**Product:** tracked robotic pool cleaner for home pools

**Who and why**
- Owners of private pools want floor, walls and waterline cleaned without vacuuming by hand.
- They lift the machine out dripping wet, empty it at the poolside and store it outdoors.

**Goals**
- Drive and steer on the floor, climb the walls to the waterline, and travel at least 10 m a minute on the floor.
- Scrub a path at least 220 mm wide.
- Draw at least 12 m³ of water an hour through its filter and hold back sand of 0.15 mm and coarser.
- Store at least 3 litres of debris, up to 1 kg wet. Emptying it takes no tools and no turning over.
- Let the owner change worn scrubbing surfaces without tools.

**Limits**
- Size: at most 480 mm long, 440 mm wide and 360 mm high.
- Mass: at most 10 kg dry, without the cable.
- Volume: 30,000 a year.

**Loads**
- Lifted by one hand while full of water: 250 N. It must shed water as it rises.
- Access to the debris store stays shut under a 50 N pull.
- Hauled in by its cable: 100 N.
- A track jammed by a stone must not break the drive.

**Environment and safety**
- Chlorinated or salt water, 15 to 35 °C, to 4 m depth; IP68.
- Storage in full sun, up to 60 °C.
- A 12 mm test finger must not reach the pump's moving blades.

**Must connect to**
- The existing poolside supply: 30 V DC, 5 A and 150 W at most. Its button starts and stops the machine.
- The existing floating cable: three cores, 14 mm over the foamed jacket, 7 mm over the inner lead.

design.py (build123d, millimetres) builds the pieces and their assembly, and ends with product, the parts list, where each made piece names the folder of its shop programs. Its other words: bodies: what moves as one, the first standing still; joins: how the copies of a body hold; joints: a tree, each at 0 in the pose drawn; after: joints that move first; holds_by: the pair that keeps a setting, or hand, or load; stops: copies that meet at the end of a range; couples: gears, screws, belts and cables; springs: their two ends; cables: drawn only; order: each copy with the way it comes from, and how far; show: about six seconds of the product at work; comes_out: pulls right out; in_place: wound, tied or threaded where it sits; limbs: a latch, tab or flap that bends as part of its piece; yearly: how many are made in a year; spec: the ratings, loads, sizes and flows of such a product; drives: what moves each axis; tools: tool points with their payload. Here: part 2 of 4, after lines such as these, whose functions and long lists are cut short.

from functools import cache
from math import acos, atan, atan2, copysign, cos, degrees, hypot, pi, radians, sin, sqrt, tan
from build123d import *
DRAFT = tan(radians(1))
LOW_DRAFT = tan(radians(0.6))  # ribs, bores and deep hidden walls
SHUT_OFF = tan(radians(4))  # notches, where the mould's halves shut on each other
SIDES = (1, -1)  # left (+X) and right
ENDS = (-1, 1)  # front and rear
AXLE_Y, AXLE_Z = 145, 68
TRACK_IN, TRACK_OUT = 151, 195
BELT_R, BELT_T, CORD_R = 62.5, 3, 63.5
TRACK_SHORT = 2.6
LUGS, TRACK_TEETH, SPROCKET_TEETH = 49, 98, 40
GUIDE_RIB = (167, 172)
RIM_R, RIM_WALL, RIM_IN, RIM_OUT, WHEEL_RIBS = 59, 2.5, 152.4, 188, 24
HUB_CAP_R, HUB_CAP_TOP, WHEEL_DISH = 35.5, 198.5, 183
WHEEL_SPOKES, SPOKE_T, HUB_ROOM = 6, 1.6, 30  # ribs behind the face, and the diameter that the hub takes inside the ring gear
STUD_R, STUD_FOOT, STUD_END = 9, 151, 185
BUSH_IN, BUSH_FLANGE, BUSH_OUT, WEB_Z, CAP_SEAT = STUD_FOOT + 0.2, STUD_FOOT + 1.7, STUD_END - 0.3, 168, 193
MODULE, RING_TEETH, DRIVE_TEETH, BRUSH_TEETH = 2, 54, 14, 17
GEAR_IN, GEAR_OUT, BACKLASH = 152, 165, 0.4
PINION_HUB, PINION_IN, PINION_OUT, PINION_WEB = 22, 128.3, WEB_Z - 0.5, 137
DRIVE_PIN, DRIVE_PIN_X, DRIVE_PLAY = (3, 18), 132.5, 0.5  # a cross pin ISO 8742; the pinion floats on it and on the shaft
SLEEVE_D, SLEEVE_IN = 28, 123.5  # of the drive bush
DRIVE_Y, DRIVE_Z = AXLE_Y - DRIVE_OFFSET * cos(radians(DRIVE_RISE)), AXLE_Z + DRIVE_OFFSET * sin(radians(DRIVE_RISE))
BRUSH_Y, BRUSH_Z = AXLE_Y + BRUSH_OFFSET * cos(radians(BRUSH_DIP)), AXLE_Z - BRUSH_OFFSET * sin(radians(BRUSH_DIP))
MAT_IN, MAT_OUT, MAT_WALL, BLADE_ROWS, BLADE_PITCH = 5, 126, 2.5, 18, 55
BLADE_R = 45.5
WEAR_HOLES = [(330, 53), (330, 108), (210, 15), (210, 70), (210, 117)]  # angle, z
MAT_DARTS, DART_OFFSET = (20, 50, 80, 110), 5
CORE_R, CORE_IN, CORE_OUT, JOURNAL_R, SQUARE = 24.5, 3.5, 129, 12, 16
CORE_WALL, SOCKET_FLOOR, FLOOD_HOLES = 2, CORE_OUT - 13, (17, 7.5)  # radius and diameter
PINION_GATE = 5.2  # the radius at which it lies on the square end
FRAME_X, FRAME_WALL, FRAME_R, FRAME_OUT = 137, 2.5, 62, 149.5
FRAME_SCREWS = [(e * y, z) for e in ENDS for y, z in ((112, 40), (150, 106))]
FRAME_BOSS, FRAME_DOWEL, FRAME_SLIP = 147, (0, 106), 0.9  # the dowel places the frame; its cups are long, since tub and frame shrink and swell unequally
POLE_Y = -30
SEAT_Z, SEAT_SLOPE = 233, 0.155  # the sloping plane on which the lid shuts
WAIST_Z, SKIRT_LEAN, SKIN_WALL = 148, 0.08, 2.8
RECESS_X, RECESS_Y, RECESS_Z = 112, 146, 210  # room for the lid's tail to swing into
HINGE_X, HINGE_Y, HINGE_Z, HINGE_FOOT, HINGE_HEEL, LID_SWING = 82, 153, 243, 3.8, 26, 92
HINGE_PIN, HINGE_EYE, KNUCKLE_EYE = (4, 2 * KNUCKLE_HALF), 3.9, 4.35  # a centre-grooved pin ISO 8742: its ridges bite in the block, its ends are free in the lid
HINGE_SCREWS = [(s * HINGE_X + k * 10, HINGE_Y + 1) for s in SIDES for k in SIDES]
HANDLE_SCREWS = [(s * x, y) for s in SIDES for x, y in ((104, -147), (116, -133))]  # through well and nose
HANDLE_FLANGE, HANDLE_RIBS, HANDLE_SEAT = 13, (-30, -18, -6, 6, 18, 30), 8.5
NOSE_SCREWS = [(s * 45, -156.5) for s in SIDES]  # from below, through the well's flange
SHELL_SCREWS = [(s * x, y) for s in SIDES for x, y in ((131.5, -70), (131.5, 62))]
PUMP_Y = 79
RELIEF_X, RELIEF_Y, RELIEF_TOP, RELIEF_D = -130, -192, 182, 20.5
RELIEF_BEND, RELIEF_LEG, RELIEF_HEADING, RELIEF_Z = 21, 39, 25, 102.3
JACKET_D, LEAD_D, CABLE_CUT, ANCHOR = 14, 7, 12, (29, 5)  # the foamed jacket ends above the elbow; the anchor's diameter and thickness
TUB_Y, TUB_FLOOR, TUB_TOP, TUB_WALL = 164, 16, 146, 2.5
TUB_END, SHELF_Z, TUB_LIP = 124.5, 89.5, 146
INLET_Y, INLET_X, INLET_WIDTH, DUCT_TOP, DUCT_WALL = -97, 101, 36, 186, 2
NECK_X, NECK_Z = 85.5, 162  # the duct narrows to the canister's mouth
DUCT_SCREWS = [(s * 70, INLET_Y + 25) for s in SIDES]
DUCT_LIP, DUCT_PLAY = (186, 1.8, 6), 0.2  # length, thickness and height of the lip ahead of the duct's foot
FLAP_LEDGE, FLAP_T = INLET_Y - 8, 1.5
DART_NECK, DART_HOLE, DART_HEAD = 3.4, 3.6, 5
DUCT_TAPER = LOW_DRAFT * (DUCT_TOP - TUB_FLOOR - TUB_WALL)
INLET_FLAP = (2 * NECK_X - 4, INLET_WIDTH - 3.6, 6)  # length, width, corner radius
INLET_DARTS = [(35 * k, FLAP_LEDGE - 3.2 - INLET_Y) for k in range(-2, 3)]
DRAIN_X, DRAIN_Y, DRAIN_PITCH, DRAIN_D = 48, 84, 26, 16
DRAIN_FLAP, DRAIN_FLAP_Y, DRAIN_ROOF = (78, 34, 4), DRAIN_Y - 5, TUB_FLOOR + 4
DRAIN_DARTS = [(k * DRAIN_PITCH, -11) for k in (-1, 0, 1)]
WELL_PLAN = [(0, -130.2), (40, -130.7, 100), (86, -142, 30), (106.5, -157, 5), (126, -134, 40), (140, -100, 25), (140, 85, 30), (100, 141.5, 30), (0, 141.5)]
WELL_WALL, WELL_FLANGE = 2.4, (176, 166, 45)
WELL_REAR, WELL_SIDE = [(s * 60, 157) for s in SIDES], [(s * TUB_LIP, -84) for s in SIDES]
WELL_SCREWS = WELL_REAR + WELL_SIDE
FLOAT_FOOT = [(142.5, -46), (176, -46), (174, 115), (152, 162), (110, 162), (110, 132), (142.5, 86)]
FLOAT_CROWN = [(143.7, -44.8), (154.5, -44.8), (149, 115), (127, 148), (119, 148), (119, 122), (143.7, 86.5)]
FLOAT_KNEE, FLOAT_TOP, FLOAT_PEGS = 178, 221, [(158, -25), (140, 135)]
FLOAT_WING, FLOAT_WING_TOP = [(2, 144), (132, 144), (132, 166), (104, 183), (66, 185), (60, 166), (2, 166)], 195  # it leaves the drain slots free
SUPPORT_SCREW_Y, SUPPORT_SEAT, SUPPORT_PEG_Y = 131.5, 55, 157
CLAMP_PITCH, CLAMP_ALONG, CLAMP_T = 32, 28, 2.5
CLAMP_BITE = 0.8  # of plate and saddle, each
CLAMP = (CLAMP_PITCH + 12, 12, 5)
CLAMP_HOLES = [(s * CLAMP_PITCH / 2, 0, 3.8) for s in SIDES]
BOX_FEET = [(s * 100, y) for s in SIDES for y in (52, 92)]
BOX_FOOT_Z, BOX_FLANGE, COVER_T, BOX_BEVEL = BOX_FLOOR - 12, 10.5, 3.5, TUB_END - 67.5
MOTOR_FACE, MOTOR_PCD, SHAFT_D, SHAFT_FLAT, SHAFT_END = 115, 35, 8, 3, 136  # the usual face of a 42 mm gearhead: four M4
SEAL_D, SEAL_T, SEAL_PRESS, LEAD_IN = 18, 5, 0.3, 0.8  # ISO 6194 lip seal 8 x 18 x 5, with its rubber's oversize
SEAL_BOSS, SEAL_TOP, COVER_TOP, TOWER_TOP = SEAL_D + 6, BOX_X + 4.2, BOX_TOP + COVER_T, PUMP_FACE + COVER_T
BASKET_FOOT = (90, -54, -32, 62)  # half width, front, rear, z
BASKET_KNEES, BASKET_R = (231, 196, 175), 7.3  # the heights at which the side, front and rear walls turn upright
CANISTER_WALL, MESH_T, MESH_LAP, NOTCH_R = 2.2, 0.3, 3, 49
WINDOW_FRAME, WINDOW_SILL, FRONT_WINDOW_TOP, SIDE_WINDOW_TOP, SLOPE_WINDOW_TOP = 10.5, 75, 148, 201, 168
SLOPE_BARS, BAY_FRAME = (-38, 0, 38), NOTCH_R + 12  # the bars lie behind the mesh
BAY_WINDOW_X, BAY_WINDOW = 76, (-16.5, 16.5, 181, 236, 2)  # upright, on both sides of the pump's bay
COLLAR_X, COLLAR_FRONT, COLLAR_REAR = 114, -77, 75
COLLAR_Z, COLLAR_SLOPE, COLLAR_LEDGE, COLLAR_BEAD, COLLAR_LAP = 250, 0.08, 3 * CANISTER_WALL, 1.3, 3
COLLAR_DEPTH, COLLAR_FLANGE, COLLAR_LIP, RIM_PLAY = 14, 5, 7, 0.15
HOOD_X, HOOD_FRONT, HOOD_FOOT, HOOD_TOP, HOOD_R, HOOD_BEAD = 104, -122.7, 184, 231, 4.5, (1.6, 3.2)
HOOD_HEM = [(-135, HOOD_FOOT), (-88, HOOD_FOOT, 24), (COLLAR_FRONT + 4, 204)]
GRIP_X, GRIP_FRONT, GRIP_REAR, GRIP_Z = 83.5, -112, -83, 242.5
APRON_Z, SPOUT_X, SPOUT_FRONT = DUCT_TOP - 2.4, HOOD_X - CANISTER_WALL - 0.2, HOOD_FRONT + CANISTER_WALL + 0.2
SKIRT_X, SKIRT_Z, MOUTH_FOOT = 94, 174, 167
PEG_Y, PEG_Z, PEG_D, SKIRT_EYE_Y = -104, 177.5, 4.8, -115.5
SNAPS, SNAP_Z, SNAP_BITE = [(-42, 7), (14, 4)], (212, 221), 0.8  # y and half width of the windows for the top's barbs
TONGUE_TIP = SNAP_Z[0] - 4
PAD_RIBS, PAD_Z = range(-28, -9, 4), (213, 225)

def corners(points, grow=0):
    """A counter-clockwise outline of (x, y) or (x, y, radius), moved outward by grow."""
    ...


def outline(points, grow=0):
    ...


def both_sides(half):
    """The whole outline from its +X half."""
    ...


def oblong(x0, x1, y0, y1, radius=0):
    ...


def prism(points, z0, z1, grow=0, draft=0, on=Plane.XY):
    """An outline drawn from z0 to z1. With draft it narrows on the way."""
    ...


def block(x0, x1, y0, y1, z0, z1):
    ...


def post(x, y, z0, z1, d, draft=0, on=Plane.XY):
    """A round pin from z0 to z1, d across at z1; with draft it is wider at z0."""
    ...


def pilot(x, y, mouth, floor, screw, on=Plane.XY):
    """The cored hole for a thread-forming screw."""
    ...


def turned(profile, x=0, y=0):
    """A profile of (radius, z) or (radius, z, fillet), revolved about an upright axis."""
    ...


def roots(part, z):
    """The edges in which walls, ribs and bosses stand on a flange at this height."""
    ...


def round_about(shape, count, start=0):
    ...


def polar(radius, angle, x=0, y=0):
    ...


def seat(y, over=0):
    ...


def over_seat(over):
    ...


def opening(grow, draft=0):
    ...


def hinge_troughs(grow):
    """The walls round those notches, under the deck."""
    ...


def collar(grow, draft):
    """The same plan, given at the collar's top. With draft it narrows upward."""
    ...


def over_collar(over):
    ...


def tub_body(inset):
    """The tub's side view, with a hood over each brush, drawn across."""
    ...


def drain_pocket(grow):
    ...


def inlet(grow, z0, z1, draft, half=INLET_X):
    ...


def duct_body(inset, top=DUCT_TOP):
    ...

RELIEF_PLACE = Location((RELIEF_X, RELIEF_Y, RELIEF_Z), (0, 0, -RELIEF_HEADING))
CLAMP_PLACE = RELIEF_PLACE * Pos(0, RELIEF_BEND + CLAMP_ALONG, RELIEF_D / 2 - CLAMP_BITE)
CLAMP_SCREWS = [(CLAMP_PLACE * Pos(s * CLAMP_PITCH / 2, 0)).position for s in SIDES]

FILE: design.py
def cable_slot(grow, z0=0):
    """The strain relief drops into it; a tongue of the well shuts it."""
    r, half = RELIEF_D / 2 + grow, lambda z: RELIEF_D / 2 + grow + 0.03 + SHUT_OFF * z
    return prism(both_sides([(half(z0 - r), z0 - r, r - 0.2), (half(50), 50)]), -RELIEF_BEND, -RELIEF_BEND - 22, on=Plane.XZ).moved(RELIEF_PLACE)


SLOT_R = SLEEVE_D / 2 + 0.8


def shaft_slots():
    """The motor block drops in through them, with its shafts and their pins."""
    return prism([(DRIVE_Y + k * (SLOT_R + 0.8 * top), 150 if top else DRIVE_Z - SLOT_R, SLOT_R - 0.3)[: 3 - top] for k, top in ((-1, 0), (1, 0), (1, 1), (-1, 1))], -150, 150, on=Plane.YZ)


def tub_cores(grow):
    """What the mould's floor half cores out of the feet and columns."""
    cores = [post(x, y, TUB_FLOOR - 1 + 2 * bool(grow), BOX_FOOT_Z - TUB_WALL + grow, 10 + 2 * grow, DRAFT) for x, y in BOX_FEET]
    columns = [(x, y, TUB_TOP - 15, 6.4) for x, y in WELL_REAR] + [(p.X, p.Y, p.Z - 14, 4.2) for p in CLAMP_SCREWS]
    return cores + [post(x, y, 70, top + grow, d + grow, LOW_DRAFT) for x, y, top, d in columns] + [drain_pocket(grow)]


def duct_lip():
    """The pump's suction draws the duct's front wall against this lip, which holds its foot and shuts the joint"""
    length, thickness, height = DUCT_LIP
    face, top = INLET_Y - INLET_WIDTH / 2 - DUCT_PLAY, TUB_FLOOR + TUB_WALL + height
    lead = [(face - thickness, TUB_FLOOR), (face, TUB_FLOOR), (face, top - 2 * LEAD_IN), (face - LEAD_IN, top), (face - thickness, top)]
    return prism(oblong(-length / 2, length / 2, face - thickness, face), TUB_FLOOR + 1, top, 0, DRAFT) & prism(lead, -length, length, on=Plane.YZ)


def make_tub():
    """The chassis: it carries the motor block, both side frames, the duct and the well."""
    floor = TUB_FLOOR + TUB_WALL
    with BuildPart() as tub:
        add(tub_body(0))
        add([prism([(s * (FRAME_X - 1), TUB_TOP - 2.7), (s * TUB_LIP, TUB_TOP - 2.4), (s * TUB_LIP, TUB_TOP), (s * (FRAME_X - 1), TUB_TOP)], -TUB_Y + 1, TUB_Y - 1, on=Plane.XZ) for s in SIDES])
        add([post(y, z, s * (FRAME_X - 1), s * FRAME_BOSS, 8.6, DRAFT, Plane.YZ) for y, z in (*FRAME_SCREWS, FRAME_DOWEL) for s in SIDES])
        add([prism(oblong(y - 3.6, y + 3.6, TUB_TOP - 13.5, TUB_TOP - 0.3), x + copysign(4, x), copysign(FRAME_X - 1, x), 0, -DRAFT, Plane.YZ) for x, y in WELL_SIDE])
        add([post(0, e * SUPPORT_SCREW_Y, SHELF_Z - 10, SUPPORT_SEAT, 7.2, LOW_DRAFT) for e in ENDS])
        add(tub_body(TUB_WALL), mode=Mode.SUBTRACT)
        # feet for the motor block, columns for the well, posts, saddles and stays for the cable clamp
        inside = [post(x, y, TUB_FLOOR + 1, BOX_FOOT_Z, 14.6, DRAFT) for x, y in BOX_FEET] + [post(x, y, 80, TUB_TOP, 10.4, LOW_DRAFT) for x, y in WELL_REAR]
        inside += [post(p.X, p.Y, 60, p.Z, 7.8, LOW_DRAFT) for p in CLAMP_SCREWS] + [drain_pocket(TUB_WALL), inlet(-DUCT_WALL - DUCT_PLAY, TUB_FLOOR + 1, floor + 4, DRAFT), duct_lip()]
        inside += [prism(oblong(x - 2, x + 2, *sorted((y, y * 1.1))), 80, TUB_TOP, 0, LOW_DRAFT) for x, y in WELL_REAR]
        squeezed = RELIEF_D / 2 - CLAMP_BITE
        saddle = prism(oblong(-CLAMP_PITCH / 2, CLAMP_PITCH / 2, -0.9, 0.9), -squeezed - 1.5, -45, 0, -LOW_DRAFT) - post(0, -squeezed, -2, 2, 2 * squeezed, on=Plane.XZ)
        inside += [saddle.moved(CLAMP_PLACE * Pos(0, k * (CLAMP[1] / 2 - 1.2))) for k in ENDS]
        inside += [prism(oblong(s * CLAMP_PITCH / 2 - 0.8, s * CLAMP_PITCH / 2 + 0.8, -32, CLAMP[1] / 2 - 0.8), -2, -45, 0, -LOW_DRAFT).moved(CLAMP_PLACE) for s in SIDES]
        # cradles for the canister's foot, and floor ribs
        _, front, rear, foot = BASKET_FOOT
        cradle = [(front - 12, TUB_FLOOR), (rear + 24, TUB_FLOOR), (rear + 14, foot + 8), (basket_plan(foot + 8, 0)[2] + 0.6, foot + 8), (rear + 0.6, foot), (front - 0.3, foot), (front - 1.8, foot + 8), (front - 7, foot + 8)]
        inside += [prism(cradle, s * 50, s * 60, on=Plane.YZ) & prism(oblong(s * 55 - 1.3, s * 55 + 1.3, -80, 0), TUB_FLOOR, 75, 0, LOW_DRAFT) for s in SIDES]
        inside += [prism(oblong(-FRAME_X, FRAME_X, y - 0.9, y + 0.9), TUB_FLOOR, floor + 7, 0, DRAFT) for y in (-43, 5, 36)]
        add([shape & tub_body(1) for shape in inside])
        add([*tub_cores(0), inlet(-DUCT_WALL - 2, TUB_FLOOR - 1, floor + 5, DRAFT), cable_slot(0.05), shaft_slots()], mode=Mode.SUBTRACT)
        with BuildSketch(Plane.XY.offset(TUB_FLOOR - 1)):
            with Locations(*((s * DRAIN_X + k * DRAIN_PITCH, DRAIN_Y) for s in SIDES for k in (-1, 0, 1))):
                Circle(DRAIN_D / 2)
            with Locations(*((s * DRAIN_X + x, DRAIN_FLAP_Y + y) for s in SIDES for x, y in DRAIN_DARTS)):
                Circle(DART_HOLE / 2)
            with Locations(*((x, -18) for x in (-110, -80, -25, 25, 80, 110)), *DUCT_SCREWS):
                Circle(2)
        extrude(amount=8, mode=Mode.SUBTRACT)
        add([post(x, y, TUB_FLOOR, BOX_FOOT_Z + 1, 5.4) for x, y in BOX_FEET] + [pilot(x, y, TUB_TOP, TUB_TOP - 15, 4.2) for x, y in WELL_SCREWS], mode=Mode.SUBTRACT)
        add([prism(oblong(*sorted((copysign(FRAME_X, x), x - copysign(4, x))), y - 1.6, y + 1.6), TUB_TOP + 1, TUB_TOP - 11, 0, LOW_DRAFT) for x, y in WELL_SIDE], mode=Mode.SUBTRACT)
        add([post(0, e * SUPPORT_PEG_Y, 80, 100, 4.1) for e in ENDS] + [pilot(0, e * SUPPORT_SCREW_Y, SUPPORT_SEAT, SUPPORT_SEAT + 12, 3.5) for e in ENDS], mode=Mode.SUBTRACT)
        add([pilot(p.X, p.Y, p.Z, p.Z - 14, 3.5) for p in CLAMP_SCREWS], mode=Mode.SUBTRACT)
        add([pilot(y, z, s * FRAME_BOSS, s * (FRAME_X - 5), 4.2, Plane.YZ) for y, z in (*FRAME_SCREWS, FRAME_DOWEL) for s in SIDES], mode=Mode.SUBTRACT)
    return tub.part


def well_body(inset):
    return prism(both_sides(WELL_PLAN), TUB_TOP - inset, 265, 1.2 - inset, LOW_DRAFT) - over_seat(-SKIN_WALL - inset)


def make_well():
    """It closes the hull between tub and lid, so that the pump draws through the filter, and takes the handle's pull into the tub."""
    top = TUB_TOP + TUB_WALL
    with BuildPart() as well:
        add(well_body(0))
        half_x, half_y, radius = WELL_FLANGE
        add(prism(oblong(-half_x, half_x, -half_y, half_y, radius), TUB_TOP, top))
        fillet(roots(well, top), WELL_WALL / 2)
        add(well_body(WELL_WALL), mode=Mode.SUBTRACT)
        fillet(well.faces().filter_by(lambda face: face.normal_at().Z < -0.9).sort_by(Axis.Z)[-1].edges(), WELL_WALL / 2)
        # bosses for shell and handle, with ribs that take their pull into the wall
        inside = [post(x, y, seat(y, 1), seat(y, -15), 7, DRAFT) for x, y in SHELL_SCREWS] + [post(x, y, seat(y), seat(y, -HANDLE_SEAT), 10.5, DRAFT) for x, y in HANDLE_SCREWS]
        inside += [prism(oblong(*sorted((x, x * 1.1)), y - 0.9, y + 0.9), seat(y, 1), seat(y, -14), 0, LOW_DRAFT) for x, y in SHELL_SCREWS]
        for x, y in HANDLE_SCREWS:
            inside += [prism(oblong(0, 14, -1.6, 1.6), seat(y), seat(y, -HANDLE_SEAT), 0, DRAFT, Plane((x, y), x_dir=(x, y - POLE_Y), z_dir=(0, 0, 1)))]
        add([shape & well_body(1) for shape in inside])
        add([post(s * x, y, top - 1, top + 16, 4.3, LOW_DRAFT) for s in SIDES for x, y in FLOAT_PEGS])
        add([prism(oblong(*sorted((x - copysign(6, x), x + copysign(4, x))), y + k * 6 - 0.9, y + k * 6 + 0.9), top - 1, top + 12, 0, DRAFT) for x, y in WELL_SIDE for k in ENDS])
        # tongues that shut the tub's slots, over the side frames and over the strain relief, and one that bears on its front wall
        add([prism(oblong(s * (FRAME_X - 1.3) - 1.1, s * (FRAME_X - 1.3) + 1.1, DRIVE_Y - SLOT_R - 0.2, DRIVE_Y + SLOT_R + 0.2), top - 1, AXLE_Z + FRAME_R - 12, 0, LOW_DRAFT) for s in SIDES])
        add(cable_slot(-0.9, 18) & prism(oblong(-150, -90, -TUB_Y + 0.1, -TUB_Y + 2.3), top - 1, RELIEF_Z + RELIEF_D / 2, 0, LOW_DRAFT))
        add(prism(oblong(-36, 36, -TUB_Y + TUB_WALL + 0.3, -TUB_Y + 2 * TUB_WALL + 0.3), top - 1, TUB_TOP - 6, 0, 2 * DRAFT))
        add(opening(0.6, -LOW_DRAFT) & over_seat(-20) & well_body(WELL_WALL + 0.2).moved(Pos(0, 0, 10)), mode=Mode.SUBTRACT)
        add(hinge_troughs(0.3), mode=Mode.SUBTRACT)
        holes = [pilot(x, y, seat(y, -2), seat(y, -15), 3.5) for x, y in SHELL_SCREWS] + [post(x, y, seat(y), seat(y, -HANDLE_SEAT), 4.6, LOW_DRAFT) for x, y in HANDLE_SCREWS]
        holes += [post(x, y, TUB_TOP - 1, top + 1, d) for places, d in ((WELL_SIDE, 4.6), (NOSE_SCREWS, 4.2)) for x, y in places]
        holes += [post(x, y, top, top + 2, 8.8) for x, y in WELL_SIDE]
        add(holes + [prism(oblong(x - 2.5, x + 2.5, y - 3.2, y + 3.2, 2.4), TUB_TOP - 1, top + 1) for x, y in WELL_REAR], mode=Mode.SUBTRACT)
    return well.part


def make_left_float():
    """The floats sit high and over the motors: flooded, the robot weighs about 0.45 kg and sinks level, with its centre of buoyancy 4 over its centre of mass."""
    foot = TUB_TOP + TUB_WALL
    levels = ((FLOAT_FOOT, 0, foot), (FLOAT_FOOT, -DRAFT * (FLOAT_KNEE - foot), FLOAT_KNEE), (FLOAT_CROWN, 0, FLOAT_TOP))
    with BuildPart() as foam:
        add(Solid.make_loft([outline([(x, y, 3) for x, y in plan], grow).moved(Pos(0, 0, z)) for plan, grow, z in levels], ruled=True))
        add(prism([(x, y, 3) for x, y in FLOAT_WING], foot, FLOAT_WING_TOP, 0, DRAFT))
        add([post(x, y, foot, foot + 17, 3.7, LOW_DRAFT) for x, y in FLOAT_PEGS] + [post(*WELL_REAR[0], foot, foot + 4.5, 10, DRAFT)], mode=Mode.SUBTRACT)
    return foam.part


def make_right_float():
    with BuildPart() as foam:
        add(mirror(make_left_float(), Plane.YZ, mode=Mode.PRIVATE))
    return foam.part


def make_duct():
    """It leads from the slot in the floor up to the canister; its flap keeps the dirt in."""
    floor = TUB_FLOOR + TUB_WALL
    with BuildPart() as duct:
        add(duct_body(0))
        for x, y in DUCT_SCREWS:  # a foot with a boss and two gussets
            gusset = [(INLET_Y + 10, floor), (y + 14, floor), (y + 14, floor + 3), (INLET_Y + 10, floor + 40)]
            add([prism(oblong(x - 8, x + 8, INLET_Y + 10, y + 15, 3), floor, floor + 2.2), post(x, y, floor, floor + 12, 7, DRAFT)])
            add([prism(gusset, x - 8, x + 8, on=Plane.YZ) & prism(oblong(x + s * 6.5 - 1, x + s * 6.5 + 1, INLET_Y, 0), floor, floor + 40, 0, LOW_DRAFT) for s in SIDES])
        add(duct_body(DUCT_WALL) - block(-150, 150, -150, FLAP_LEDGE, DUCT_TOP - DUCT_WALL, 200), mode=Mode.SUBTRACT)
        add([post(x, INLET_Y + y, DUCT_TOP - 3, DUCT_TOP, DART_HOLE) for x, y in INLET_DARTS], mode=Mode.SUBTRACT)
        add([pilot(x, y, floor, floor + 12, 3.5) for x, y in DUCT_SCREWS], mode=Mode.SUBTRACT)
    return duct.part


def flat_piece(size, holes, thickness):
    with BuildPart() as piece:
        with BuildSketch():
            RectangleRounded(*size)
            for x, y, d in holes:
                with Locations((x, y)):
                    Circle(d / 2, mode=Mode.SUBTRACT)
        extrude(amount=thickness)
    return piece.part


def dart(grip, x=0, y=0):
    """A barbed stud under z = 0, which is pushed through a wall of thickness grip."""
    return turned([(0, 0.5), (0, -grip - 3.6), (0.9, -grip - 3.6), (DART_HEAD / 2, -grip - 0.7), (DART_HEAD / 2, -grip), (DART_NECK / 2, -grip), (DART_NECK / 2, 0.5)], x, y)


def flap(size, darts, grip):
    with BuildPart() as rubber:
        add(flat_piece(size, [], FLAP_T))
        add([dart(grip, x, y) for x, y in darts])
    return rubber.part


def make_inlet_flap():
    return flap(INLET_FLAP, INLET_DARTS, DUCT_WALL)


def make_drain_flap():
    """Suction holds it shut; it opens to shed the water when the robot is lifted."""
    return flap(DRAIN_FLAP, DRAIN_DARTS, TUB_WALL)


def make_cable_clamp():
    return flat_piece(CLAMP, CLAMP_HOLES, CLAMP_T)


def relief_run(d, top, past=0):
    """The strain relief's way: down, round the elbow and back into the tub."""
    bend = Solid.revolve(Face(Wire.make_circle(d / 2, Plane.XY.offset(RELIEF_BEND))), 90, Axis((0, RELIEF_BEND, RELIEF_BEND), (1, 0, 0)))
    return post(0, 0, RELIEF_BEND, top, d) + bend + post(0, 0, -RELIEF_BEND, -RELIEF_BEND - RELIEF_LEG - past, d, on=Plane.XZ)


def make_cable_end():
    """The bought floating cable where the strain relief is moulded over it; its other 18.3 m and its swivel are left out"""
    cut = RELIEF_TOP - RELIEF_Z - CABLE_CUT
    with BuildPart() as cable:
        add([relief_run(LEAD_D, cut - 1, 6), post(0, 0, RELIEF_BEND + 4, cut, JACKET_D)])
    return cable.part


def make_strain_relief():
    """A slotted sleeve and elbow, moulded over the cable. Saddles and clamp lie between a ridge and the anchor, which takes the cable's pull."""
    top, end, ridge = RELIEF_TOP - RELIEF_Z, RELIEF_BEND + RELIEF_LEG, RELIEF_BEND + CLAMP_ALONG - CLAMP[1] / 2 - 0.2
    with BuildPart() as relief:
        add(relief_run(RELIEF_D, top))
        fillet(relief.edges().sort_by(Axis.Z)[-1], 1)
        add([post(0, 0, ANCHOR[1] - end, -end, ANCHOR[0], on=Plane.XZ), post(0, 0, -ridge, 2.5 - ridge, RELIEF_D + 3.5, on=Plane.XZ)])
        add([make_cable_end(), post(0, 0, top + 1, top - CABLE_CUT, JACKET_D, DRAFT)], mode=Mode.SUBTRACT)
        add([prism(oblong(s * 4.5, s * 16, top - down - 2.2, top - down + 2.2, 1), -12, 12, on=Plane.XZ) for s in SIDES for down in (15, 28, 42)], mode=Mode.SUBTRACT)
        add(turned(oblong(RELIEF_D / 2 - 0.5, RELIEF_D, RELIEF_BEND + 1, RELIEF_BEND + 2)), mode=Mode.SUBTRACT)
    return relief.part

def make_hinge_block():
    """Built about the hinge's axis. The buttress behind the eye stops the open lid."""
    base, lean = RECESS_Z - HINGE_Z, radians(LID_SWING) - atan(SEAT_SLOPE)
    reach = (seat(HINGE_Y, 0.15) - HINGE_Z) * cos(atan(SEAT_SLOPE))
    stop = lambda z: ((reach - z * cos(lean)) / sin(lean), z)
    with BuildPart() as hinge:
        add(prism(oblong(-15, 15, -5, HINGE_HEEL, 3), base, base + HINGE_FOOT, 0, DRAFT))
        lug = [(-5, base + 1), stop(base + 1), stop(-10), (5, -8, 3), (4.5, 4.5, 4.4), (-4.5, 4.5, 4.4)]
        add(prism(lug, -3, 3, on=Plane.YZ) & prism(oblong(-2.2, 2.2, -10, 25), base, 6, 0, LOW_DRAFT))
        add([post(0, 0, -3, 3, HINGE_EYE, on=Plane.YZ), *(post(x - HINGE_X, y - HINGE_Y, base, base + 4, 3.9) for x, y in HINGE_SCREWS[:2])], mode=Mode.SUBTRACT)
    return hinge.part


# Filter canister

def basket_knees(inset):
    """For the side, the front and the rear wall: how far out its knee lies, how high, and how the wall leans under it."""
    walls = []
    for low, high, knee in zip((BASKET_FOOT[0], -BASKET_FOOT[1], BASKET_FOOT[2]), (COLLAR_X, -COLLAR_FRONT, COLLAR_REAR), BASKET_KNEES):
        at_knee = high - CANISTER_WALL - LOW_DRAFT * (COLLAR_Z - knee)
        lean = (at_knee - low) / (knee - BASKET_FOOT[3])
        rise = inset * (hypot(1, lean) - 1) / (lean - LOW_DRAFT)
        walls.append((at_knee - inset + LOW_DRAFT * rise, knee + rise, lean))
    return walls


def basket_plan(z, inset):
    """The basket's half width, front and rear at a height. Each wall leans out from the foot, and then rises upright into the collar's groove."""
    half, front, rear = (out + (z - knee) * (lean if z < knee else LOW_DRAFT) for out, knee, lean in basket_knees(inset))
    return half, -front, rear


@cache
def basket_body(inset):
    foot, top = BASKET_FOOT[3] + inset, COLLAR_Z + 15
    side, front, rear = ([(basket_plan(z, inset)[k], z) for z in (foot, knee, top)] for k, (_, knee, _) in enumerate(basket_knees(inset)))
    with BuildPart() as body:
        add(prism([*rear, *front[::-1]], -120, 120, on=Plane.YZ) & prism(both_sides(side), -100, 100, on=Plane.XZ))
        fillet([e for e in body.edges() if e.bounding_box().size.Z > 1], BASKET_R - inset)
        add(basket_bay(CANISTER_WALL + inset), mode=Mode.SUBTRACT)
    return body.part.solid()


def basket_bay(grow):
    """The room for the flow guide. Its wall is solid from top to bottom."""
    return post(0, PUMP_Y, 100, 270, 2 * (NOTCH_R + grow - LOW_DRAFT * (270 - COLLAR_Z)), LOW_DRAFT)


def front_window(lap=0):
    return both_sides([(basket_plan(z, WINDOW_FRAME - lap)[0], z, 2) for z in (WINDOW_SILL - lap, FRONT_WINDOW_TOP + lap)])


def side_window(lap=0):
    frame = WINDOW_FRAME - lap
    return [(basket_plan(z, frame)[k], z, 2) for k, z in ((1, WINDOW_SILL + 3 - lap), (2, WINDOW_SILL + 3 - lap), (2, basket_knees(frame)[2][1]), (2, SIDE_WINDOW_TOP + lap), (1, SIDE_WINDOW_TOP + lap))]


def slope_window(lap=0):
    """In plan. It follows the foot of the bay's wall."""
    low, high = ((basket_plan(z, WINDOW_FRAME - lap)[0], basket_plan(z, CANISTER_WALL)[2], 2) for z in (WINDOW_SILL - lap, SLOPE_WINDOW_TOP + lap))
    r = BAY_FRAME - lap
    return both_sides([low, high, (sqrt(r * r - (PUMP_Y - high[1]) ** 2), high[1], 2), *((*polar(r, angle, 0, PUMP_Y), 25) for angle in (-36, -58, -79))])


def bay_windows(y0, y1):
    return [prism(oblong(*BAY_WINDOW), -y0, -y1, on=Plane.XZ).moved(Pos(s * BAY_WINDOW_X, 0)) for s in SIDES]


def basket_windows():
    """Each cut passes through one wall only, and a panel of mesh laps it all round."""
    front = prism(front_window(), 45, 75, on=Plane.XZ) - block(-2.5, 2.5, -80, 0, 0, 200)
    slope = prism(slope_window(), BASKET_FOOT[3] + 5, BASKET_KNEES[2] + 3).cut(*(block(x - 2, x + 2, -80, 80, 0, 200) for x in SLOPE_BARS))
    sides = [prism(side_window(), s * (BASKET_FOOT[0] - 5), s * COLLAR_X, on=Plane.YZ) for s in SIDES]
    return [front, slope, *sides, *bay_windows(COLLAR_REAR - 10, COLLAR_REAR)]


def make_basket():
    """The canister's frame, moulded over six panels of mesh, 500 square centimetres. The water enters by the mouth and the spout, and leaves through the mesh alone."""
    spout = oblong(-SPOUT_X, SPOUT_X, SPOUT_FRONT, -66, 2.5)
    cheek = [(-125, APRON_Z), (-66, APRON_Z), (-66, HOOD_TOP - 4.5), (COLLAR_FRONT, HOOD_TOP - 4.5), (SPOUT_FRONT + 3, DUCT_TOP + 3.5), (-125, DUCT_TOP + 3.5)]
    gusset = [(PEG_Y - 5, APRON_Z + 1), (PEG_Y - 4.8, PEG_Z - 5, 4), (-90, PEG_Z - 5, 10), (-62, 153), (-62, APRON_Z + 1)]
    with BuildPart() as basket:
        add(basket_body(0))
        # the posts at the corners of the side walls
        front_post = [(basket_plan(z, margin)[1], z) for z, margin in ((140, 6), (140, 9), (BASKET_KNEES[1], 9), (228, 9), (228, 6), (BASKET_KNEES[1], 6))]
        rear_post = [(basket_plan(z, margin)[2], z) for z, margin in ((203, 9), (203, 6), (239, 6), (239, 9))]
        add([prism(side, s * 90, s * 120, on=Plane.YZ) & basket_body(-1.4) for side in (front_post, rear_post) for s in SIDES])
        # the spout with its cheeks, and under it the mouth that sits over the duct, the skirt, and a gusset with a peg at each end
        add(prism(spout, APRON_Z, HOOD_TOP, 0, LOW_DRAFT) & prism(cheek, -120, 120, on=Plane.YZ))
        add(inlet(2.9 - DUCT_TAPER, APRON_Z + 1, MOUTH_FOOT, LOW_DRAFT, NECK_X))
        add(prism(oblong(-SKIRT_X, SKIRT_X, SPOUT_FRONT + 0.3, PEG_Y - 7, 1), APRON_Z + 1, SKIRT_Z, 0, DRAFT) - prism(oblong(2 - SKIRT_X, SKIRT_X - 2, SPOUT_FRONT + 2.3, 0), APRON_Z + 1, SKIRT_Z, 0, -DRAFT))
        for s in SIDES:
            add(prism(gusset, s * 90, s * 110, on=Plane.YZ) & prism(oblong(*sorted((s * (SPOUT_X - 2.3), s * (SPOUT_X - 0.1))), -120, -50), APRON_Z + 1, 150, 0, LOW_DRAFT))
            ramp = [(s * (SPOUT_X + x), PEG_Z + z) for x, z in ((-1, -3), (0.3 + SNAP_BITE, -3), (0.3 + SNAP_BITE, 0), (-0.3, 3), (-1, 3))]
            add(post(PEG_Y, PEG_Z, s * 100, s * 105, PEG_D, on=Plane.YZ) & prism(ramp, 90, 120, on=Plane.XZ))
            # the ribbed pad, where a thumb frees the top
            add([prism([(y, PAD_Z[0]), (y + 1.8, PAD_Z[0]), (y - 6.2, PAD_Z[1]), (y - 8, PAD_Z[1])], s * 100, s * 120, on=Plane.YZ) & basket_body(-1.4) for y in PAD_RIBS])
        add([basket_body(CANISTER_WALL), over_collar(-CANISTER_WALL)], mode=Mode.SUBTRACT)
        add(prism(spout, DUCT_TOP, 260, -2.5, -LOW_DRAFT), mode=Mode.SUBTRACT)
        add(inlet(0.25 - DUCT_TAPER, DUCT_TOP + 1, MOUTH_FOOT - 1, -LOW_DRAFT, NECK_X), mode=Mode.SUBTRACT)
        add([post(0, MOUTH_FOOT - 6, -INLET_Y, 125, 18, on=Plane.XZ), *(post(SKIRT_EYE_Y, PEG_Z + 1, s * 90, s * 96, 4, on=Plane.YZ) for s in SIDES)], mode=Mode.SUBTRACT)
        add([prism(oblong(y - half, y + half, *SNAP_Z, 1), s * 100, s * 115, on=Plane.YZ) for y, half in SNAPS for s in SIDES], mode=Mode.SUBTRACT)
        add(basket_windows(), mode=Mode.SUBTRACT)
        add(mesh_panels(), mode=Mode.SUBTRACT)
    return basket.part


@cache
def hood(inset):
    """The arch that turns the water back and down into the basket, with rounded ends."""
    side = [(HOOD_FRONT, 160), (-60, 160), (-60, HOOD_TOP + 1.5), (HOOD_FRONT + 9.5, HOOD_TOP - 5, 44), (HOOD_FRONT + 0.3, HOOD_FOOT + 6, 12)]
    with BuildPart() as arch:
        add(prism(side, -120, 120, -inset, on=Plane.YZ) & prism(oblong(-HOOD_X, HOOD_X, -150, 0), 150, 250, LOW_DRAFT * (HOOD_FOOT - 150) - inset, LOW_DRAFT))
        fillet([e for e in arch.edges() if abs(e.center().X) > 50 and e.center().Y < -65 and e.center().Z > 165], HOOD_R - inset)
    return arch.part


def over_hem(lift):
    """All that lies over the hood's lower edge, which sweeps up toward the collar at both ends."""
    hem = [(y - lift * (k > 0) * 0.3 * k, z + lift, *r) for k, (y, z, *r) in enumerate(HOOD_HEM)]
    return prism([*hem, (hem[-1][0], 260), (hem[0][0], 260)], -120, 120, on=Plane.YZ)


def grip(inset):
    side = [(GRIP_FRONT - 20 * inset - 0.5, 200), (GRIP_REAR + 2, 200), (GRIP_REAR, GRIP_Z, 7), (GRIP_FRONT - 20 * inset, GRIP_Z + 0.3 * bool(inset), 1.8)]
    front = both_sides([(GRIP_X + 0.6, 195), (GRIP_X, GRIP_Z + 0.1 + 0.3 * bool(inset), 3.5)])
    return prism(side, -100, 100, -inset, on=Plane.YZ) & prism(front, 115, 75, -inset, LOW_DRAFT * bool(inset), Plane.XZ)


def tongue_taper(y, half):
    """A tongue laps its window all round."""
    return prism(both_sides([(half + 3.5, TONGUE_TIP - 1), (half + 6.5, COLLAR_Z)]), -120, 120, on=Plane.YZ).moved(Pos(0, y))


def make_canister_top():
    """Hood, grip and collar. The basket's rim lies in a groove under the collar, and the lid's rib comes down round the bead on its top.

    Two ears snap over the basket's pegs, and four barbs into its windows, which their tongues shut from inside.
    """
    slab = lambda high, low: over_collar(low) - over_collar(high)
    groove, inner = collar(RIM_PLAY - CANISTER_WALL, LOW_DRAFT), collar(-2 * CANISTER_WALL - RIM_PLAY, -LOW_DRAFT)
    lip = lambda *points: prism([(y, COLLAR_Z + COLLAR_SLOPE * y + z, *r) for y, z, *r in points], -120, 120, on=Plane.YZ)
    with BuildPart() as top:
        add(hood(0) & over_hem(0))
        add(hood(-HOOD_BEAD[0]) & (over_hem(0) - over_hem(HOOD_BEAD[1])) & block(-120, 120, -150, COLLAR_FRONT, 150, 210))
        add(grip(0) - grip(CANISTER_WALL))
        add(collar(0, LOW_DRAFT) & slab(0, -COLLAR_DEPTH))
        flange = prism(oblong(-COLLAR_X - COLLAR_FLANGE, COLLAR_X + COLLAR_FLANGE, COLLAR_FRONT - 3, COLLAR_REAR + 3, 9), 220, 260) - block(-70, 70, 0, 100, 220, 260)
        add(flange & slab(CANISTER_WALL - COLLAR_DEPTH, -COLLAR_DEPTH))
        add([hood(CANISTER_WALL), groove - over_collar(-CANISTER_WALL)], mode=Mode.SUBTRACT)
        add([inner & slab(-1, -COLLAR_DEPTH), collar(COLLAR_BEAD - COLLAR_LEDGE, LOW_DRAFT) & slab(COLLAR_LAP, -1)])
        add(collar(-COLLAR_LEDGE, -LOW_DRAFT), mode=Mode.SUBTRACT)
        # raised lips along the sides, and at the rear, where they turn into the bay
        lips = collar(0, LOW_DRAFT) - collar(-1.5, -LOW_DRAFT)
        add(lips & lip((-58, -1), (64, -1), (63.8, COLLAR_LIP - 1, 1.5), (-44, COLLAR_LIP, 12)) - block(-100, 100, -100, 100, 220, 280))
        add(lips & lip((57, -1), (80, -1), (80, COLLAR_LIP), (64, COLLAR_LIP, 5)) & block(-100, 100, 0, 100, 220, 280))
        # the tongues lean in with the basket's side walls
        inside = lambda z, depth: (basket_plan(z, CANISTER_WALL)[0] - depth, z)
        knee, tip = BASKET_KNEES[0], TONGUE_TIP
        tongue = [inside(tip, 2.1), inside(tip, RIM_PLAY), inside(knee, RIM_PLAY + 0.05), inside(COLLAR_Z - 9, 0.5), inside(COLLAR_Z - 9, 1.8), inside(knee, 2.1)]
        barb = [inside(SNAP_Z[0] + 0.5, 1), inside(SNAP_Z[0] + 0.5, 0.3), inside(SNAP_Z[1] - 3, -SNAP_BITE), inside(SNAP_Z[1] - 0.15, -SNAP_BITE), inside(SNAP_Z[1] - 0.15, 1)]
        for s in SIDES:
            for y, half in SNAPS:
                add(prism([(s * x, z) for x, z in tongue], -60, 60, on=Plane.XZ) & tongue_taper(y, half))
                add(prism([(s * x, z) for x, z in barb], -y - half + 1.2, -y + half - 1.2, on=Plane.XZ))
            ear = prism([(PEG_Y - 6.5, HOOD_FOOT + 1), (PEG_Y - 5.5, PEG_Z - 5.5, 5), (PEG_Y + 5.5, PEG_Z - 5.5, 5), (PEG_Y + 6.5, HOOD_FOOT + 1)], s * 95, s * (HOOD_X + 0.3), on=Plane.YZ)
            add((ear + post(PEG_Y, PEG_Z, s * 100, s * (HOOD_X + 1.4), PEG_D + 4, on=Plane.YZ)) - hood(CANISTER_WALL))
            add(post(PEG_Y, PEG_Z, s * 100, s * 110, PEG_D + 0.3, on=Plane.YZ), mode=Mode.SUBTRACT)
    return top.part


def basket_wall(k):
    """Where the mesh lies in the basket's left wall (0), its front (1), its rear slope (2) or the upright wall over that (3); its Y runs up the wall."""
    levels = BAY_WINDOW[2:4] if k == 3 else (BASKET_FOOT[3], SLOPE_WINDOW_TOP)
    low, high = (Vector(*((p[0], 0) if k == 0 else (0, p[min(k, 2)])), z) for z in levels for p in [basket_plan(z, CANISTER_WALL)])
    across = Vector([(0, -1, 0), (-1, 0, 0), (1, 0, 0), (1, 0, 0)][k])
    return Plane(low, x_dir=across, z_dir=across.cross(high - low)).offset(-MESH_T)


def mesh_outline(k):
    """A panel that laps the windows of that wall, in the flat."""
    wall = basket_wall(k)
    up = lambda z: (z - wall.origin.Z) / wall.y_dir.Z
    if k == 0:
        points = [(-y, up(z), r) for y, z, r in side_window(MESH_LAP)[::-1]]
    elif k == 1:
        points = [(x, up(z), r) for x, z, r in front_window(MESH_LAP)]
    elif k == 2:
        points = [(x, (y - wall.origin.Y) / wall.y_dir.Y, r) for x, y, r in slope_window(MESH_LAP)]
    else:
        points = [(p.X, up(p.Y), 2) for p, *_ in corners(oblong(*BAY_WINDOW), MESH_LAP)]
    return [(round(x, 1), round(y, 1), r) for x, y, r in points]


def mesh_panel(k):
    with BuildPart() as panel:
        with BuildSketch():
            add(Face(outline(mesh_outline(k))))
        extrude(amount=MESH_T, dir=(0, 0, 1))
    return panel.part


def right_wall():
    wall, flip = basket_wall(0), lambda v: Vector(-v.X, v.Y, v.Z)
    return Plane(flip(wall.origin + wall.z_dir * MESH_T), x_dir=wall.x_dir, z_dir=-flip(wall.z_dir))


def bay_walls():
    wall = basket_wall(3)
    return [wall.shift_origin(wall.origin + Vector(s * BAY_WINDOW_X, 0, 0)) for s in SIDES]


def mesh_panels():
    """The six panels in their places, flush with the basket's inside."""
    walls = [(0, basket_wall(0)), (0, right_wall()), (1, basket_wall(1)), (2, basket_wall(2)), *((3, wall) for wall in bay_walls())]
    return [wall * mesh_panel(k) for k, wall in walls]


def make_side_mesh():
    return mesh_panel(0)


def make_front_mesh():
    return mesh_panel(1)


def make_rear_mesh():
    return mesh_panel(2)


def make_bay_mesh():
    return mesh_panel(3)


# Running gear

def gear_outline(teeth, root, tip, fatter, grow):
    """Involute teeth of 20 degrees, one of them on +X."""
    pitch = MODULE * teeth / 2
    base, involute = pitch * cos(radians(20)), lambda a: tan(a) - a
    half = lambda r: degrees((pi * MODULE / 2 + fatter + 2.2 * grow) / (2 * pitch) + involute(radians(20)) - involute(acos(min(base / r, 1))))
    root, tip, edges = root + grow, tip + grow, []
    start = max(base, root)
    for k in range(teeth):
        at = lambda r, side, k=k: polar(r, 360 * k / teeth + side * half(r))
        for side in (-1, 1):
            edges += [Edge.make_line(at(root, side), at(start, side))] if start > root else []
            edges += [Edge.make_three_point_arc(at(start, side), at((start + tip) / 2, side), at(tip, side))]
        edges += [Edge.make_three_point_arc(at(tip, -1), at(tip, 0), at(tip, 1)), Edge.make_three_point_arc(at(root, 1), polar(root, 360 * (k + 0.5) / teeth), at(root, -1, k + 1))]
    return Wire(edges)


def gear(teeth, root, tip, fatter, z0, z1):
    """Teeth that narrow by their draft from z0 to z1."""
    slim = LOW_DRAFT * abs(z1 - z0) / 2
    return Solid.make_loft([gear_outline(teeth, root, tip, fatter, grow).moved(Pos(0, 0, z)) for z, grow in ((z0, slim), (z1, -slim))], ruled=True)


def pinion_teeth(teeth):
    """They narrow outward like the ring gear's gaps, so that the backlash is even across the face."""
    pitch = MODULE * teeth / 2
    return gear(teeth, pitch - 1.25 * MODULE, pitch + MODULE, -BACKLASH / 2, GEAR_IN, GEAR_OUT)


def stadium(radius, half):
    return Wire([*(Edge.make_three_point_arc((e * half, -e * radius), (e * (half + radius), 0), (e * half, e * radius)) for e in ENDS),
                 *(Edge.make_line((e * half, e * radius), (-e * half, e * radius)) for e in ENDS)])


def stadium_body(*levels, half=AXLE_Y - TRACK_SHORT):
    return Solid.make_loft([stadium(r, half).moved(Pos(0, 0, z)) for r, z in levels], ruled=True)


def along_track(count, k):
    """The k-th of count places round the track, from the middle of its top run; X points outward from the wheel's centre line."""
    run, bow = 2 * (AXLE_Y - TRACK_SHORT), pi * CORD_R
    s = (2 * (run + bow) * k / count + run / 2) % (2 * (run + bow))
    flip, s = divmod(s, run + bow)
    return Rot(0, 0, 180 * flip) * Pos(run / 2 - min(s, run), 0) * Rot(0, 0, 90 + degrees(max(s - run, 0) / CORD_R))


def make_track():
    """A toothed loop with a guide rib inside and cross lugs outside."""
    tread = BELT_R + BELT_T
    with BuildPart() as track:
        add(stadium_body((tread, TRACK_IN), (tread, TRACK_OUT - 2), (tread - 0.6, TRACK_OUT)))
        add(stadium_body((BELT_R, TRACK_IN), (BELT_R, TRACK_OUT)), mode=Mode.SUBTRACT)
        add(stadium_body((BELT_R + 1, GUIDE_RIB[0]), (BELT_R + 1, GUIDE_RIB[1])) - stadium_body((RIM_R + 0.5, GUIDE_RIB[0]), (RIM_R + 0.5, GUIDE_RIB[1])))
        tooth = prism([(RIM_R + 0.6, -1.7), (BELT_R + 0.4, -2.6), (BELT_R + 0.4, 2.6), (RIM_R + 0.6, 1.7)], TRACK_IN + 0.5, GUIDE_RIB[0] + 1)
        add([tooth.moved(along_track(TRACK_TEETH, k)) for k in range(TRACK_TEETH)])
        side = [(tread - 2, TRACK_IN + 0.8), (tread, TRACK_IN + 0.8), (AXLE_Z, TRACK_IN + 3), (AXLE_Z, TRACK_OUT - 2), (tread - 2, TRACK_OUT - 0.5)]
        lug = prism(side, -4, 4, on=Plane.XZ) & prism([(tread - 2, -3.4), (AXLE_Z + 0.2, -1.8), (AXLE_Z + 0.2, 1.8), (tread - 2, 3.4)], TRACK_IN, TRACK_OUT)
        add([lug.moved(along_track(LUGS, k + 0.5)) for k in range(LUGS)])
    return track.part


def stud_r(z):
    return STUD_R - LOW_DRAFT * (z - STUD_FOOT)


def bush_keys(grow):
    return round_about(prism(oblong(10.5, 13.7 + 10 * grow, -1.5, 1.5), BUSH_FLANGE - 0.5, BUSH_FLANGE + 4 + grow, grow, DRAFT), 2)


def make_wheel_bush():
    """Two keys turn it with the wheel; the stud's foot and the washer shut it in."""
    with BuildPart() as bush:
        add(turned([(stud_r(BUSH_IN) + 0.65, BUSH_IN), (14, BUSH_IN), (14, BUSH_FLANGE), (stud_r(BUSH_FLANGE) + 2.54, BUSH_FLANGE), (stud_r(BUSH_OUT) + 2.54, BUSH_OUT),
                    (stud_r(BUSH_OUT) + 0.15, BUSH_OUT), (stud_r(BUSH_IN + 0.5) + 0.15, BUSH_IN + 0.5)]))
        add(bush_keys(0))
    return bush.part


def wheel_face(inset):
    """The wheel's dished and coned face, from the hub out to the rim."""
    return [(14.3 - inset, WHEEL_DISH - inset), (33.6 + inset * 0.8, WHEEL_DISH - inset), (33.8 + inset * 0.85, CAP_SEAT - inset), (37.5 - inset * 0.1, CAP_SEAT - inset),
            (49.5 - inset * 0.85, 185 - inset * 0.6, 4 - inset), (52.5 - inset * 0.85, WEB_Z + RIM_WALL - inset)]


def cap_windows(z0, z1):
    return (post(0, 0, z0, z1, 67) - post(0, 0, z0, z1, 60)) & block(-40, 40, -7, 7, z0, z1)


def make_wheel():
    """Sprocket and ring gear in one; all four are alike."""
    inner = RIM_R - RIM_WALL
    with BuildPart() as wheel:
        hub = [(13.95, BUSH_FLANGE), (stud_r(BUSH_FLANGE) + 2.5, BUSH_FLANGE), (stud_r(BUSH_OUT) + 2.5, BUSH_OUT), (14.1, BUSH_OUT)]
        rim = [(inner, WEB_Z + RIM_WALL), (inner + 0.3, RIM_OUT, 0.6), (RIM_R - 0.2, RIM_OUT, 0.6), (RIM_R, 175.4), (BELT_R, 175.2), (BELT_R, GUIDE_RIB[1] + 0.7), (RIM_R, GUIDE_RIB[1] + 0.5),
               (RIM_R, GUIDE_RIB[0] - 0.5), (RIM_R - 0.2, RIM_IN), (inner - 5.5, RIM_IN), (inner - 5.5, WEB_Z)]
        add(turned(hub + wheel_face(0) + rim + [(50.4, WEB_Z), *wheel_face(RIM_WALL)[-2:0:-1], (14.3, WHEEL_DISH - RIM_WALL)]))
        add(turned([(HUB_CAP_R + 0.2, CAP_SEAT - 1), (37.6, CAP_SEAT - 1), (37.2, CAP_SEAT + 0.8, 0.5), (HUB_CAP_R + 0.3, CAP_SEAT + 0.8, 0.4)]))
        # ring gear, sprocket teeth and face ribs
        add(gear(RING_TEETH, MODULE * RING_TEETH / 2 - 1.4, inner, BACKLASH / 2, RIM_IN, WEB_Z) - post(0, 0, RIM_IN, WEB_Z, HUB_ROOM), mode=Mode.SUBTRACT)
        add(round_about(prism([(RIM_R - 1, -2.6), (BELT_R, -1.7), (BELT_R, 1.7), (RIM_R - 1, 2.6)], GUIDE_RIB[0] - 0.5, RIM_IN + 0.5, 0, LOW_DRAFT), SPROCKET_TEETH))
        rib = [(39.5, 191), (48.5, 184), (51.5, WEB_Z + 1.5), (inner + 1, WEB_Z + 1.5), (inner + 1, RIM_OUT - 0.8), (40, 192.3)]
        add(round_about(prism(rib, -2, 2, on=Plane.XZ) & prism(oblong(30, 70, -0.9, 0.9), WEB_Z, 195, 0, LOW_DRAFT), WHEEL_RIBS))
        # spokes from hub to cone hold the ring gear in mesh against the track's pull; they end short of the pinions
        face = wheel_face(RIM_WALL / 2)
        spoke = prism([(face[0][0], face[-1][1]), *face[::-1]], -2, 2, on=Plane.XZ) & prism(oblong(0, RIM_R, -SPOKE_T / 2, SPOKE_T / 2), CAP_SEAT, WEB_Z, 0, LOW_DRAFT)
        add(round_about(spoke, WHEEL_SPOKES, 180 / WHEEL_SPOKES))
        # windows for the hub cap's legs, notches to prise it off, and keyways for the bush
        add([cap_windows(WHEEL_DISH - 4, WHEEL_DISH + 1), *round_about(block(33, 39, -3, 3, CAP_SEAT - 0.9, CAP_SEAT + 1), 2), *bush_keys(0.1)], mode=Mode.SUBTRACT)
    return wheel.part


def make_hub_cap():
    """Two barbed legs snap into windows in the wheel; a blade in the notch over a leg pushes it in and prises it off."""
    top, catch = HUB_CAP_TOP, WHEEL_DISH - RIM_WALL - 0.1
    with BuildPart() as cap:
        add(turned([(0, top - 3.4), (10, top - 2.2), (25, top - 2.2), (31.4, CAP_SEAT + 1), (31.6, CAP_SEAT - 4), (33.2, CAP_SEAT - 4), (33.3, CAP_SEAT), (HUB_CAP_R, CAP_SEAT), (HUB_CAP_R - 0.1, CAP_SEAT + 1.6, 1), (27, top, 12), (0, top)]))
        with Locations((0, 0, top + 33 - 1.4)):
            Sphere(33, rotation=(90, 0, 0), mode=Mode.SUBTRACT)
        leg = turned([(31.8, catch - 3.4), (32.9, catch - 3.4), (34.1, catch - 1), (34.1, catch - 0.15), (33.95, catch), (33.1, catch), (33.1, CAP_SEAT - 3), (31.65, CAP_SEAT - 3)])
        add(leg & prism(oblong(-40, 40, -6.3, 6.3), CAP_SEAT, catch - 4, 0, DRAFT))
    return cap.part


def d_shape(z0, z1, play=0.06):
    """The bore for a motor's shaft with its flat."""
    return post(0, 0, z0, z1, SHAFT_D + play, LOW_DRAFT) & prism(oblong(-9, SHAFT_FLAT + play / 2, -9, 9), z1, z0, 0, -LOW_DRAFT)


def drive_slot(grow):
    """The room for the shaft and its cross pin, open at the hub's end."""
    (d, length), floor = DRIVE_PIN, PINION_WEB + grow / 2
    slot = prism(oblong(-length / 2 - 0.4, length / 2 + 0.4, -d / 2 - DRIVE_PLAY, d / 2 + DRIVE_PLAY, 0.5), floor, PINION_IN, grow, LOW_DRAFT * (1 if grow else -1))
    return slot + post(0, 0, PINION_IN, floor, SHAFT_D + 2 * DRIVE_PLAY + 2 * grow, LOW_DRAFT * (-1 if grow else 1))


def make_drive_pinion():
    """It drives the rear wheel's ring gear. It runs in its own bush, plugs onto the gearmotor's cross pin with play, and is shut in by the wheel"""
    pitch = MODULE * DRIVE_TEETH / 2
    with BuildPart() as pinion:
        add([gear(DRIVE_TEETH, pitch - 1.25 * MODULE, pitch + MODULE, -BACKLASH / 2, GEAR_IN, PINION_OUT), post(0, 0, GEAR_IN, PINION_IN, PINION_HUB, LOW_DRAFT)])
        add([drive_slot(0), post(0, 0, PINION_OUT, PINION_WEB + 2.5, 16.4, DRAFT)], mode=Mode.SUBTRACT)
        add(turned([(0, PINION_IN), (5.4, PINION_IN), (4.55, PINION_IN + LEAD_IN), (0, PINION_IN + LEAD_IN)]), mode=Mode.SUBTRACT)
        pocket = turned([(6.7, PINION_IN), (9, PINION_IN), (8.9, PINION_WEB), (6.8, PINION_WEB)]) & prism(oblong(-10, 10, 4.3, 10), PINION_IN, PINION_WEB, 0, LOW_DRAFT)
        add(round_about(pocket, 2), mode=Mode.SUBTRACT)
    return pinion.part


def sleeve(grow, x=0, y=0):
    """The drive bush's outside, with its two keys."""
    keys = prism(oblong(x - 1.5, x + 1.5, y - SLEEVE_D / 2 - 1.5, y + SLEEVE_D / 2 + 1.5), FRAME_OUT, FRAME_OUT - 5 - 5 * abs(grow), abs(grow) * 2, DRAFT)
    return post(x, y, FRAME_OUT, SLEEVE_IN, SLEEVE_D + 2 * grow, LOW_DRAFT) + keys


def make_drive_bush():
    """Pushed through the side frame, it slides over the motor box's seal boss and so brings the shaft into line with the pinion"""
    mouth, bore = SEAL_BOSS / 2 + 0.15, lambda z: PINION_HUB / 2 + 0.15 + LOW_DRAFT * (z - PINION_IN)
    step, face = SEAL_TOP + LEAD_IN + 0.8, GEAR_IN - 0.3
    with BuildPart() as bush:
        add([sleeve(0), post(0, 0, FRAME_OUT, face, 33)])
        add(turned([(0, SLEEVE_IN), (mouth + 0.6, SLEEVE_IN), (mouth, SLEEVE_IN + LEAD_IN), (mouth - 0.05, step), (bore(step), step), (bore(face - 0.5), face - 0.5), (bore(face) + 0.5, face), (0, face)]), mode=Mode.SUBTRACT)
    return bush.part


def square_end(grow, past=0):
    return prism(oblong(-SQUARE / 2, SQUARE / 2, -SQUARE / 2, SQUARE / 2, 4), CORE_OUT + past, SOCKET_FLOOR - max(grow - 0.1, 0), grow, LOW_DRAFT)


def brush_pinion_bore(grow):
    return turned([(0, SOCKET_FLOOR + 2.5 - grow), (5.4 + grow, SOCKET_FLOOR + 2.5 - grow), (5.6 + grow, CORE_OUT + 2.5 - grow), (9.3 + grow, CORE_OUT + 2.5 - grow), (9.6 + grow, GEAR_IN + 2.5 - grow),
                   (11.6 + grow, GEAR_IN + 2.5 - grow), (11.8 + grow, GEAR_OUT + 1), (0, GEAR_OUT + 1)])


def make_brush_pinion():
    """Pinion, journal and square drive for one brush half"""
    with BuildPart() as pinion:
        add([pinion_teeth(BRUSH_TEETH), post(0, 0, GEAR_IN, CORE_OUT, 2 * JOURNAL_R, LOW_DRAFT), square_end(0)])
        add([brush_pinion_bore(0), post(0, 0, SOCKET_FLOOR, CORE_OUT, 4.6)], mode=Mode.SUBTRACT)
    return pinion.part


def bearing_key(grow, z1, x=0, y=0):
    return prism(oblong(x - 14.7, x + 14.7, y - 14.7, y + 14.7, 11), FRAME_X, z1, grow, LOW_DRAFT)


def make_brush_bearing():
    """Keyed into the side frame; its cup keeps hair out of the journal."""
    with BuildPart() as bearing:
        add(turned([(0, CORE_OUT + 0.3), (14.5, CORE_OUT + 0.3), (14.7, FRAME_X - 2.4, 1.2), (26.2, FRAME_X - 2.4, 1.2), (26.5, MAT_OUT + 3), (28.2, MAT_OUT + 3), (28.5, FRAME_X), (0, FRAME_X)]))
        add(bearing_key(0, GEAR_IN - 0.3))
        add(post(0, 0, GEAR_IN, CORE_OUT, 2 * JOURNAL_R + 0.3, LOW_DRAFT), mode=Mode.SUBTRACT)
    return bearing.part


def core_r(z):
    return CORE_R - LOW_DRAFT * (z - CORE_IN)


def core_cone(grow, z0, z1):
    return post(0, 0, z0, z1, 2 * (core_r(z1) + grow), LOW_DRAFT)


def on_seam(z, side=0):
    """The plane on the core's wall at the mat's seam, or at a dart beside it; its Z points outward."""
    return Plane((side * DART_OFFSET, -sqrt(core_r(z) ** 2 - (side * DART_OFFSET) ** 2), z), x_dir=(1, 0, 0), z_dir=(0, -1, 0))


def seam_key(grow):
    """The rib on the core against which both edges of the mat butt; it drives the mat."""
    at = lambda z: outline(oblong(-0.8, 0.8, -core_r(z) - MAT_WALL + 0.5 - 5 * bool(grow), -core_r(z) + 1), grow).moved(Pos(0, 0, z))
    return Solid.make_loft([at(CORE_IN), at(MAT_OUT + 5 * grow)], ruled=True)


def core_windows():
    """They lie behind the mat's wear holes."""
    return [post(core_r(z) * sin(radians(angle)) * 0.96, z, 12 * k, 30 * k, 6, on=Plane.YZ) for angle, z in WEAR_HOLES for k in [copysign(1, cos(radians(angle)))]]


def dart_holes():
    return [post(0, 0, -4, 3, DART_HOLE, on=on_seam(z, s)) for z in MAT_DARTS for s in SIDES]


def make_brush_core():
    """It runs on the centre support, and takes the pinion's square at its outer end. It floods and drains through its end wall and the wear holes."""
    with BuildPart() as core:
        add([core_cone(0, CORE_IN, CORE_OUT), seam_key(0)])
        add(core_cone(-CORE_WALL, CORE_IN, CORE_OUT - 2.2), mode=Mode.SUBTRACT)
        add([square_end(2.3, -1), post(0, 0, SOCKET_FLOOR - 1, SOCKET_FLOOR - 15, 8.4, DRAFT)])
        add([square_end(0.08), pilot(0, 0, SOCKET_FLOOR, SOCKET_FLOOR - 15, 4.2), *core_windows(), *dart_holes()], mode=Mode.SUBTRACT)
        groove = [(PINION_GATE + s * half, SOCKET_FLOOR - depth) for s, half, depth in ((-1, 1.7, 0), (-1, 1.4, 0.7), (1, 1.4, 0.7), (1, 1.7, 0))]
        add(turned(groove), mode=Mode.SUBTRACT)  # clears the scar of the pinion's gate
        with BuildSketch(Plane.XY.offset(CORE_OUT)):
            with PolarLocations(FLOOD_HOLES[0], 8, 22.5):
                Circle(FLOOD_HOLES[1] / 2)
        extrude(amount=-3, mode=Mode.SUBTRACT)
    return core.part


def blade_rows():
    """The angle and the two ends of each blade; the rows of one half turn stand in the gaps of the other's."""
    for row in range(BLADE_ROWS):
        staggered, step = divmod((row + 4) % BLADE_ROWS, BLADE_ROWS // 2)
        gap = 17 + 2.5 * abs(step - 4)
        for k in range(-1, 3):
            start = 22 + BLADE_PITCH * (k - staggered / 2)
            z0, z1 = max(start + gap / 2, MAT_IN + 0.5), min(start + BLADE_PITCH - gap / 2, MAT_OUT - 0.5)
            if z1 - z0 > 5:
                yield 360 * row / BLADE_ROWS, z0, z1


def mat_blade(z0, z1):
    """A blade along +X."""
    root = core_r(z0) + 0.3
    side = prism([(root, z0), (BLADE_R, z0 + 0.4, 2), (BLADE_R, z1 - 0.4, 2), (root, z1)], -2, 2, on=Plane.XZ)
    return prism([(CORE_R - 2, -1.15), (BLADE_R + 1, -0.8), (BLADE_R + 1, 0.8), (CORE_R - 2, 1.15)], z0 - 1, z1 + 1) & side

def make_brush_mat():
    """A mat of 45 Shore A that wraps round its core. A thumb presses the darts along both edges into the core, so that it is changed without tools."""
    with BuildPart() as mat:
        add(core_cone(MAT_WALL, MAT_IN, MAT_OUT))
        add([mat_blade(z0, z1).moved(Rot(0, 0, angle)) for angle, z0, z1 in blade_rows()])
        add([core_cone(0, MAT_IN - 1, MAT_OUT + 1), seam_key(0.1)], mode=Mode.SUBTRACT)
        add([on_seam(z, s) * dart(CORE_WALL + 0.6) for z in MAT_DARTS for s in SIDES])
        add([post(0, z, 20, 30, 4, on=Plane.YZ).moved(Rot(0, 0, angle)) for angle, z in WEAR_HOLES], mode=Mode.SUBTRACT)
    return mat.part


def support_ear():
    return SUPPORT_SCREW_Y - BRUSH_Y, SUPPORT_SEAT - BRUSH_Z
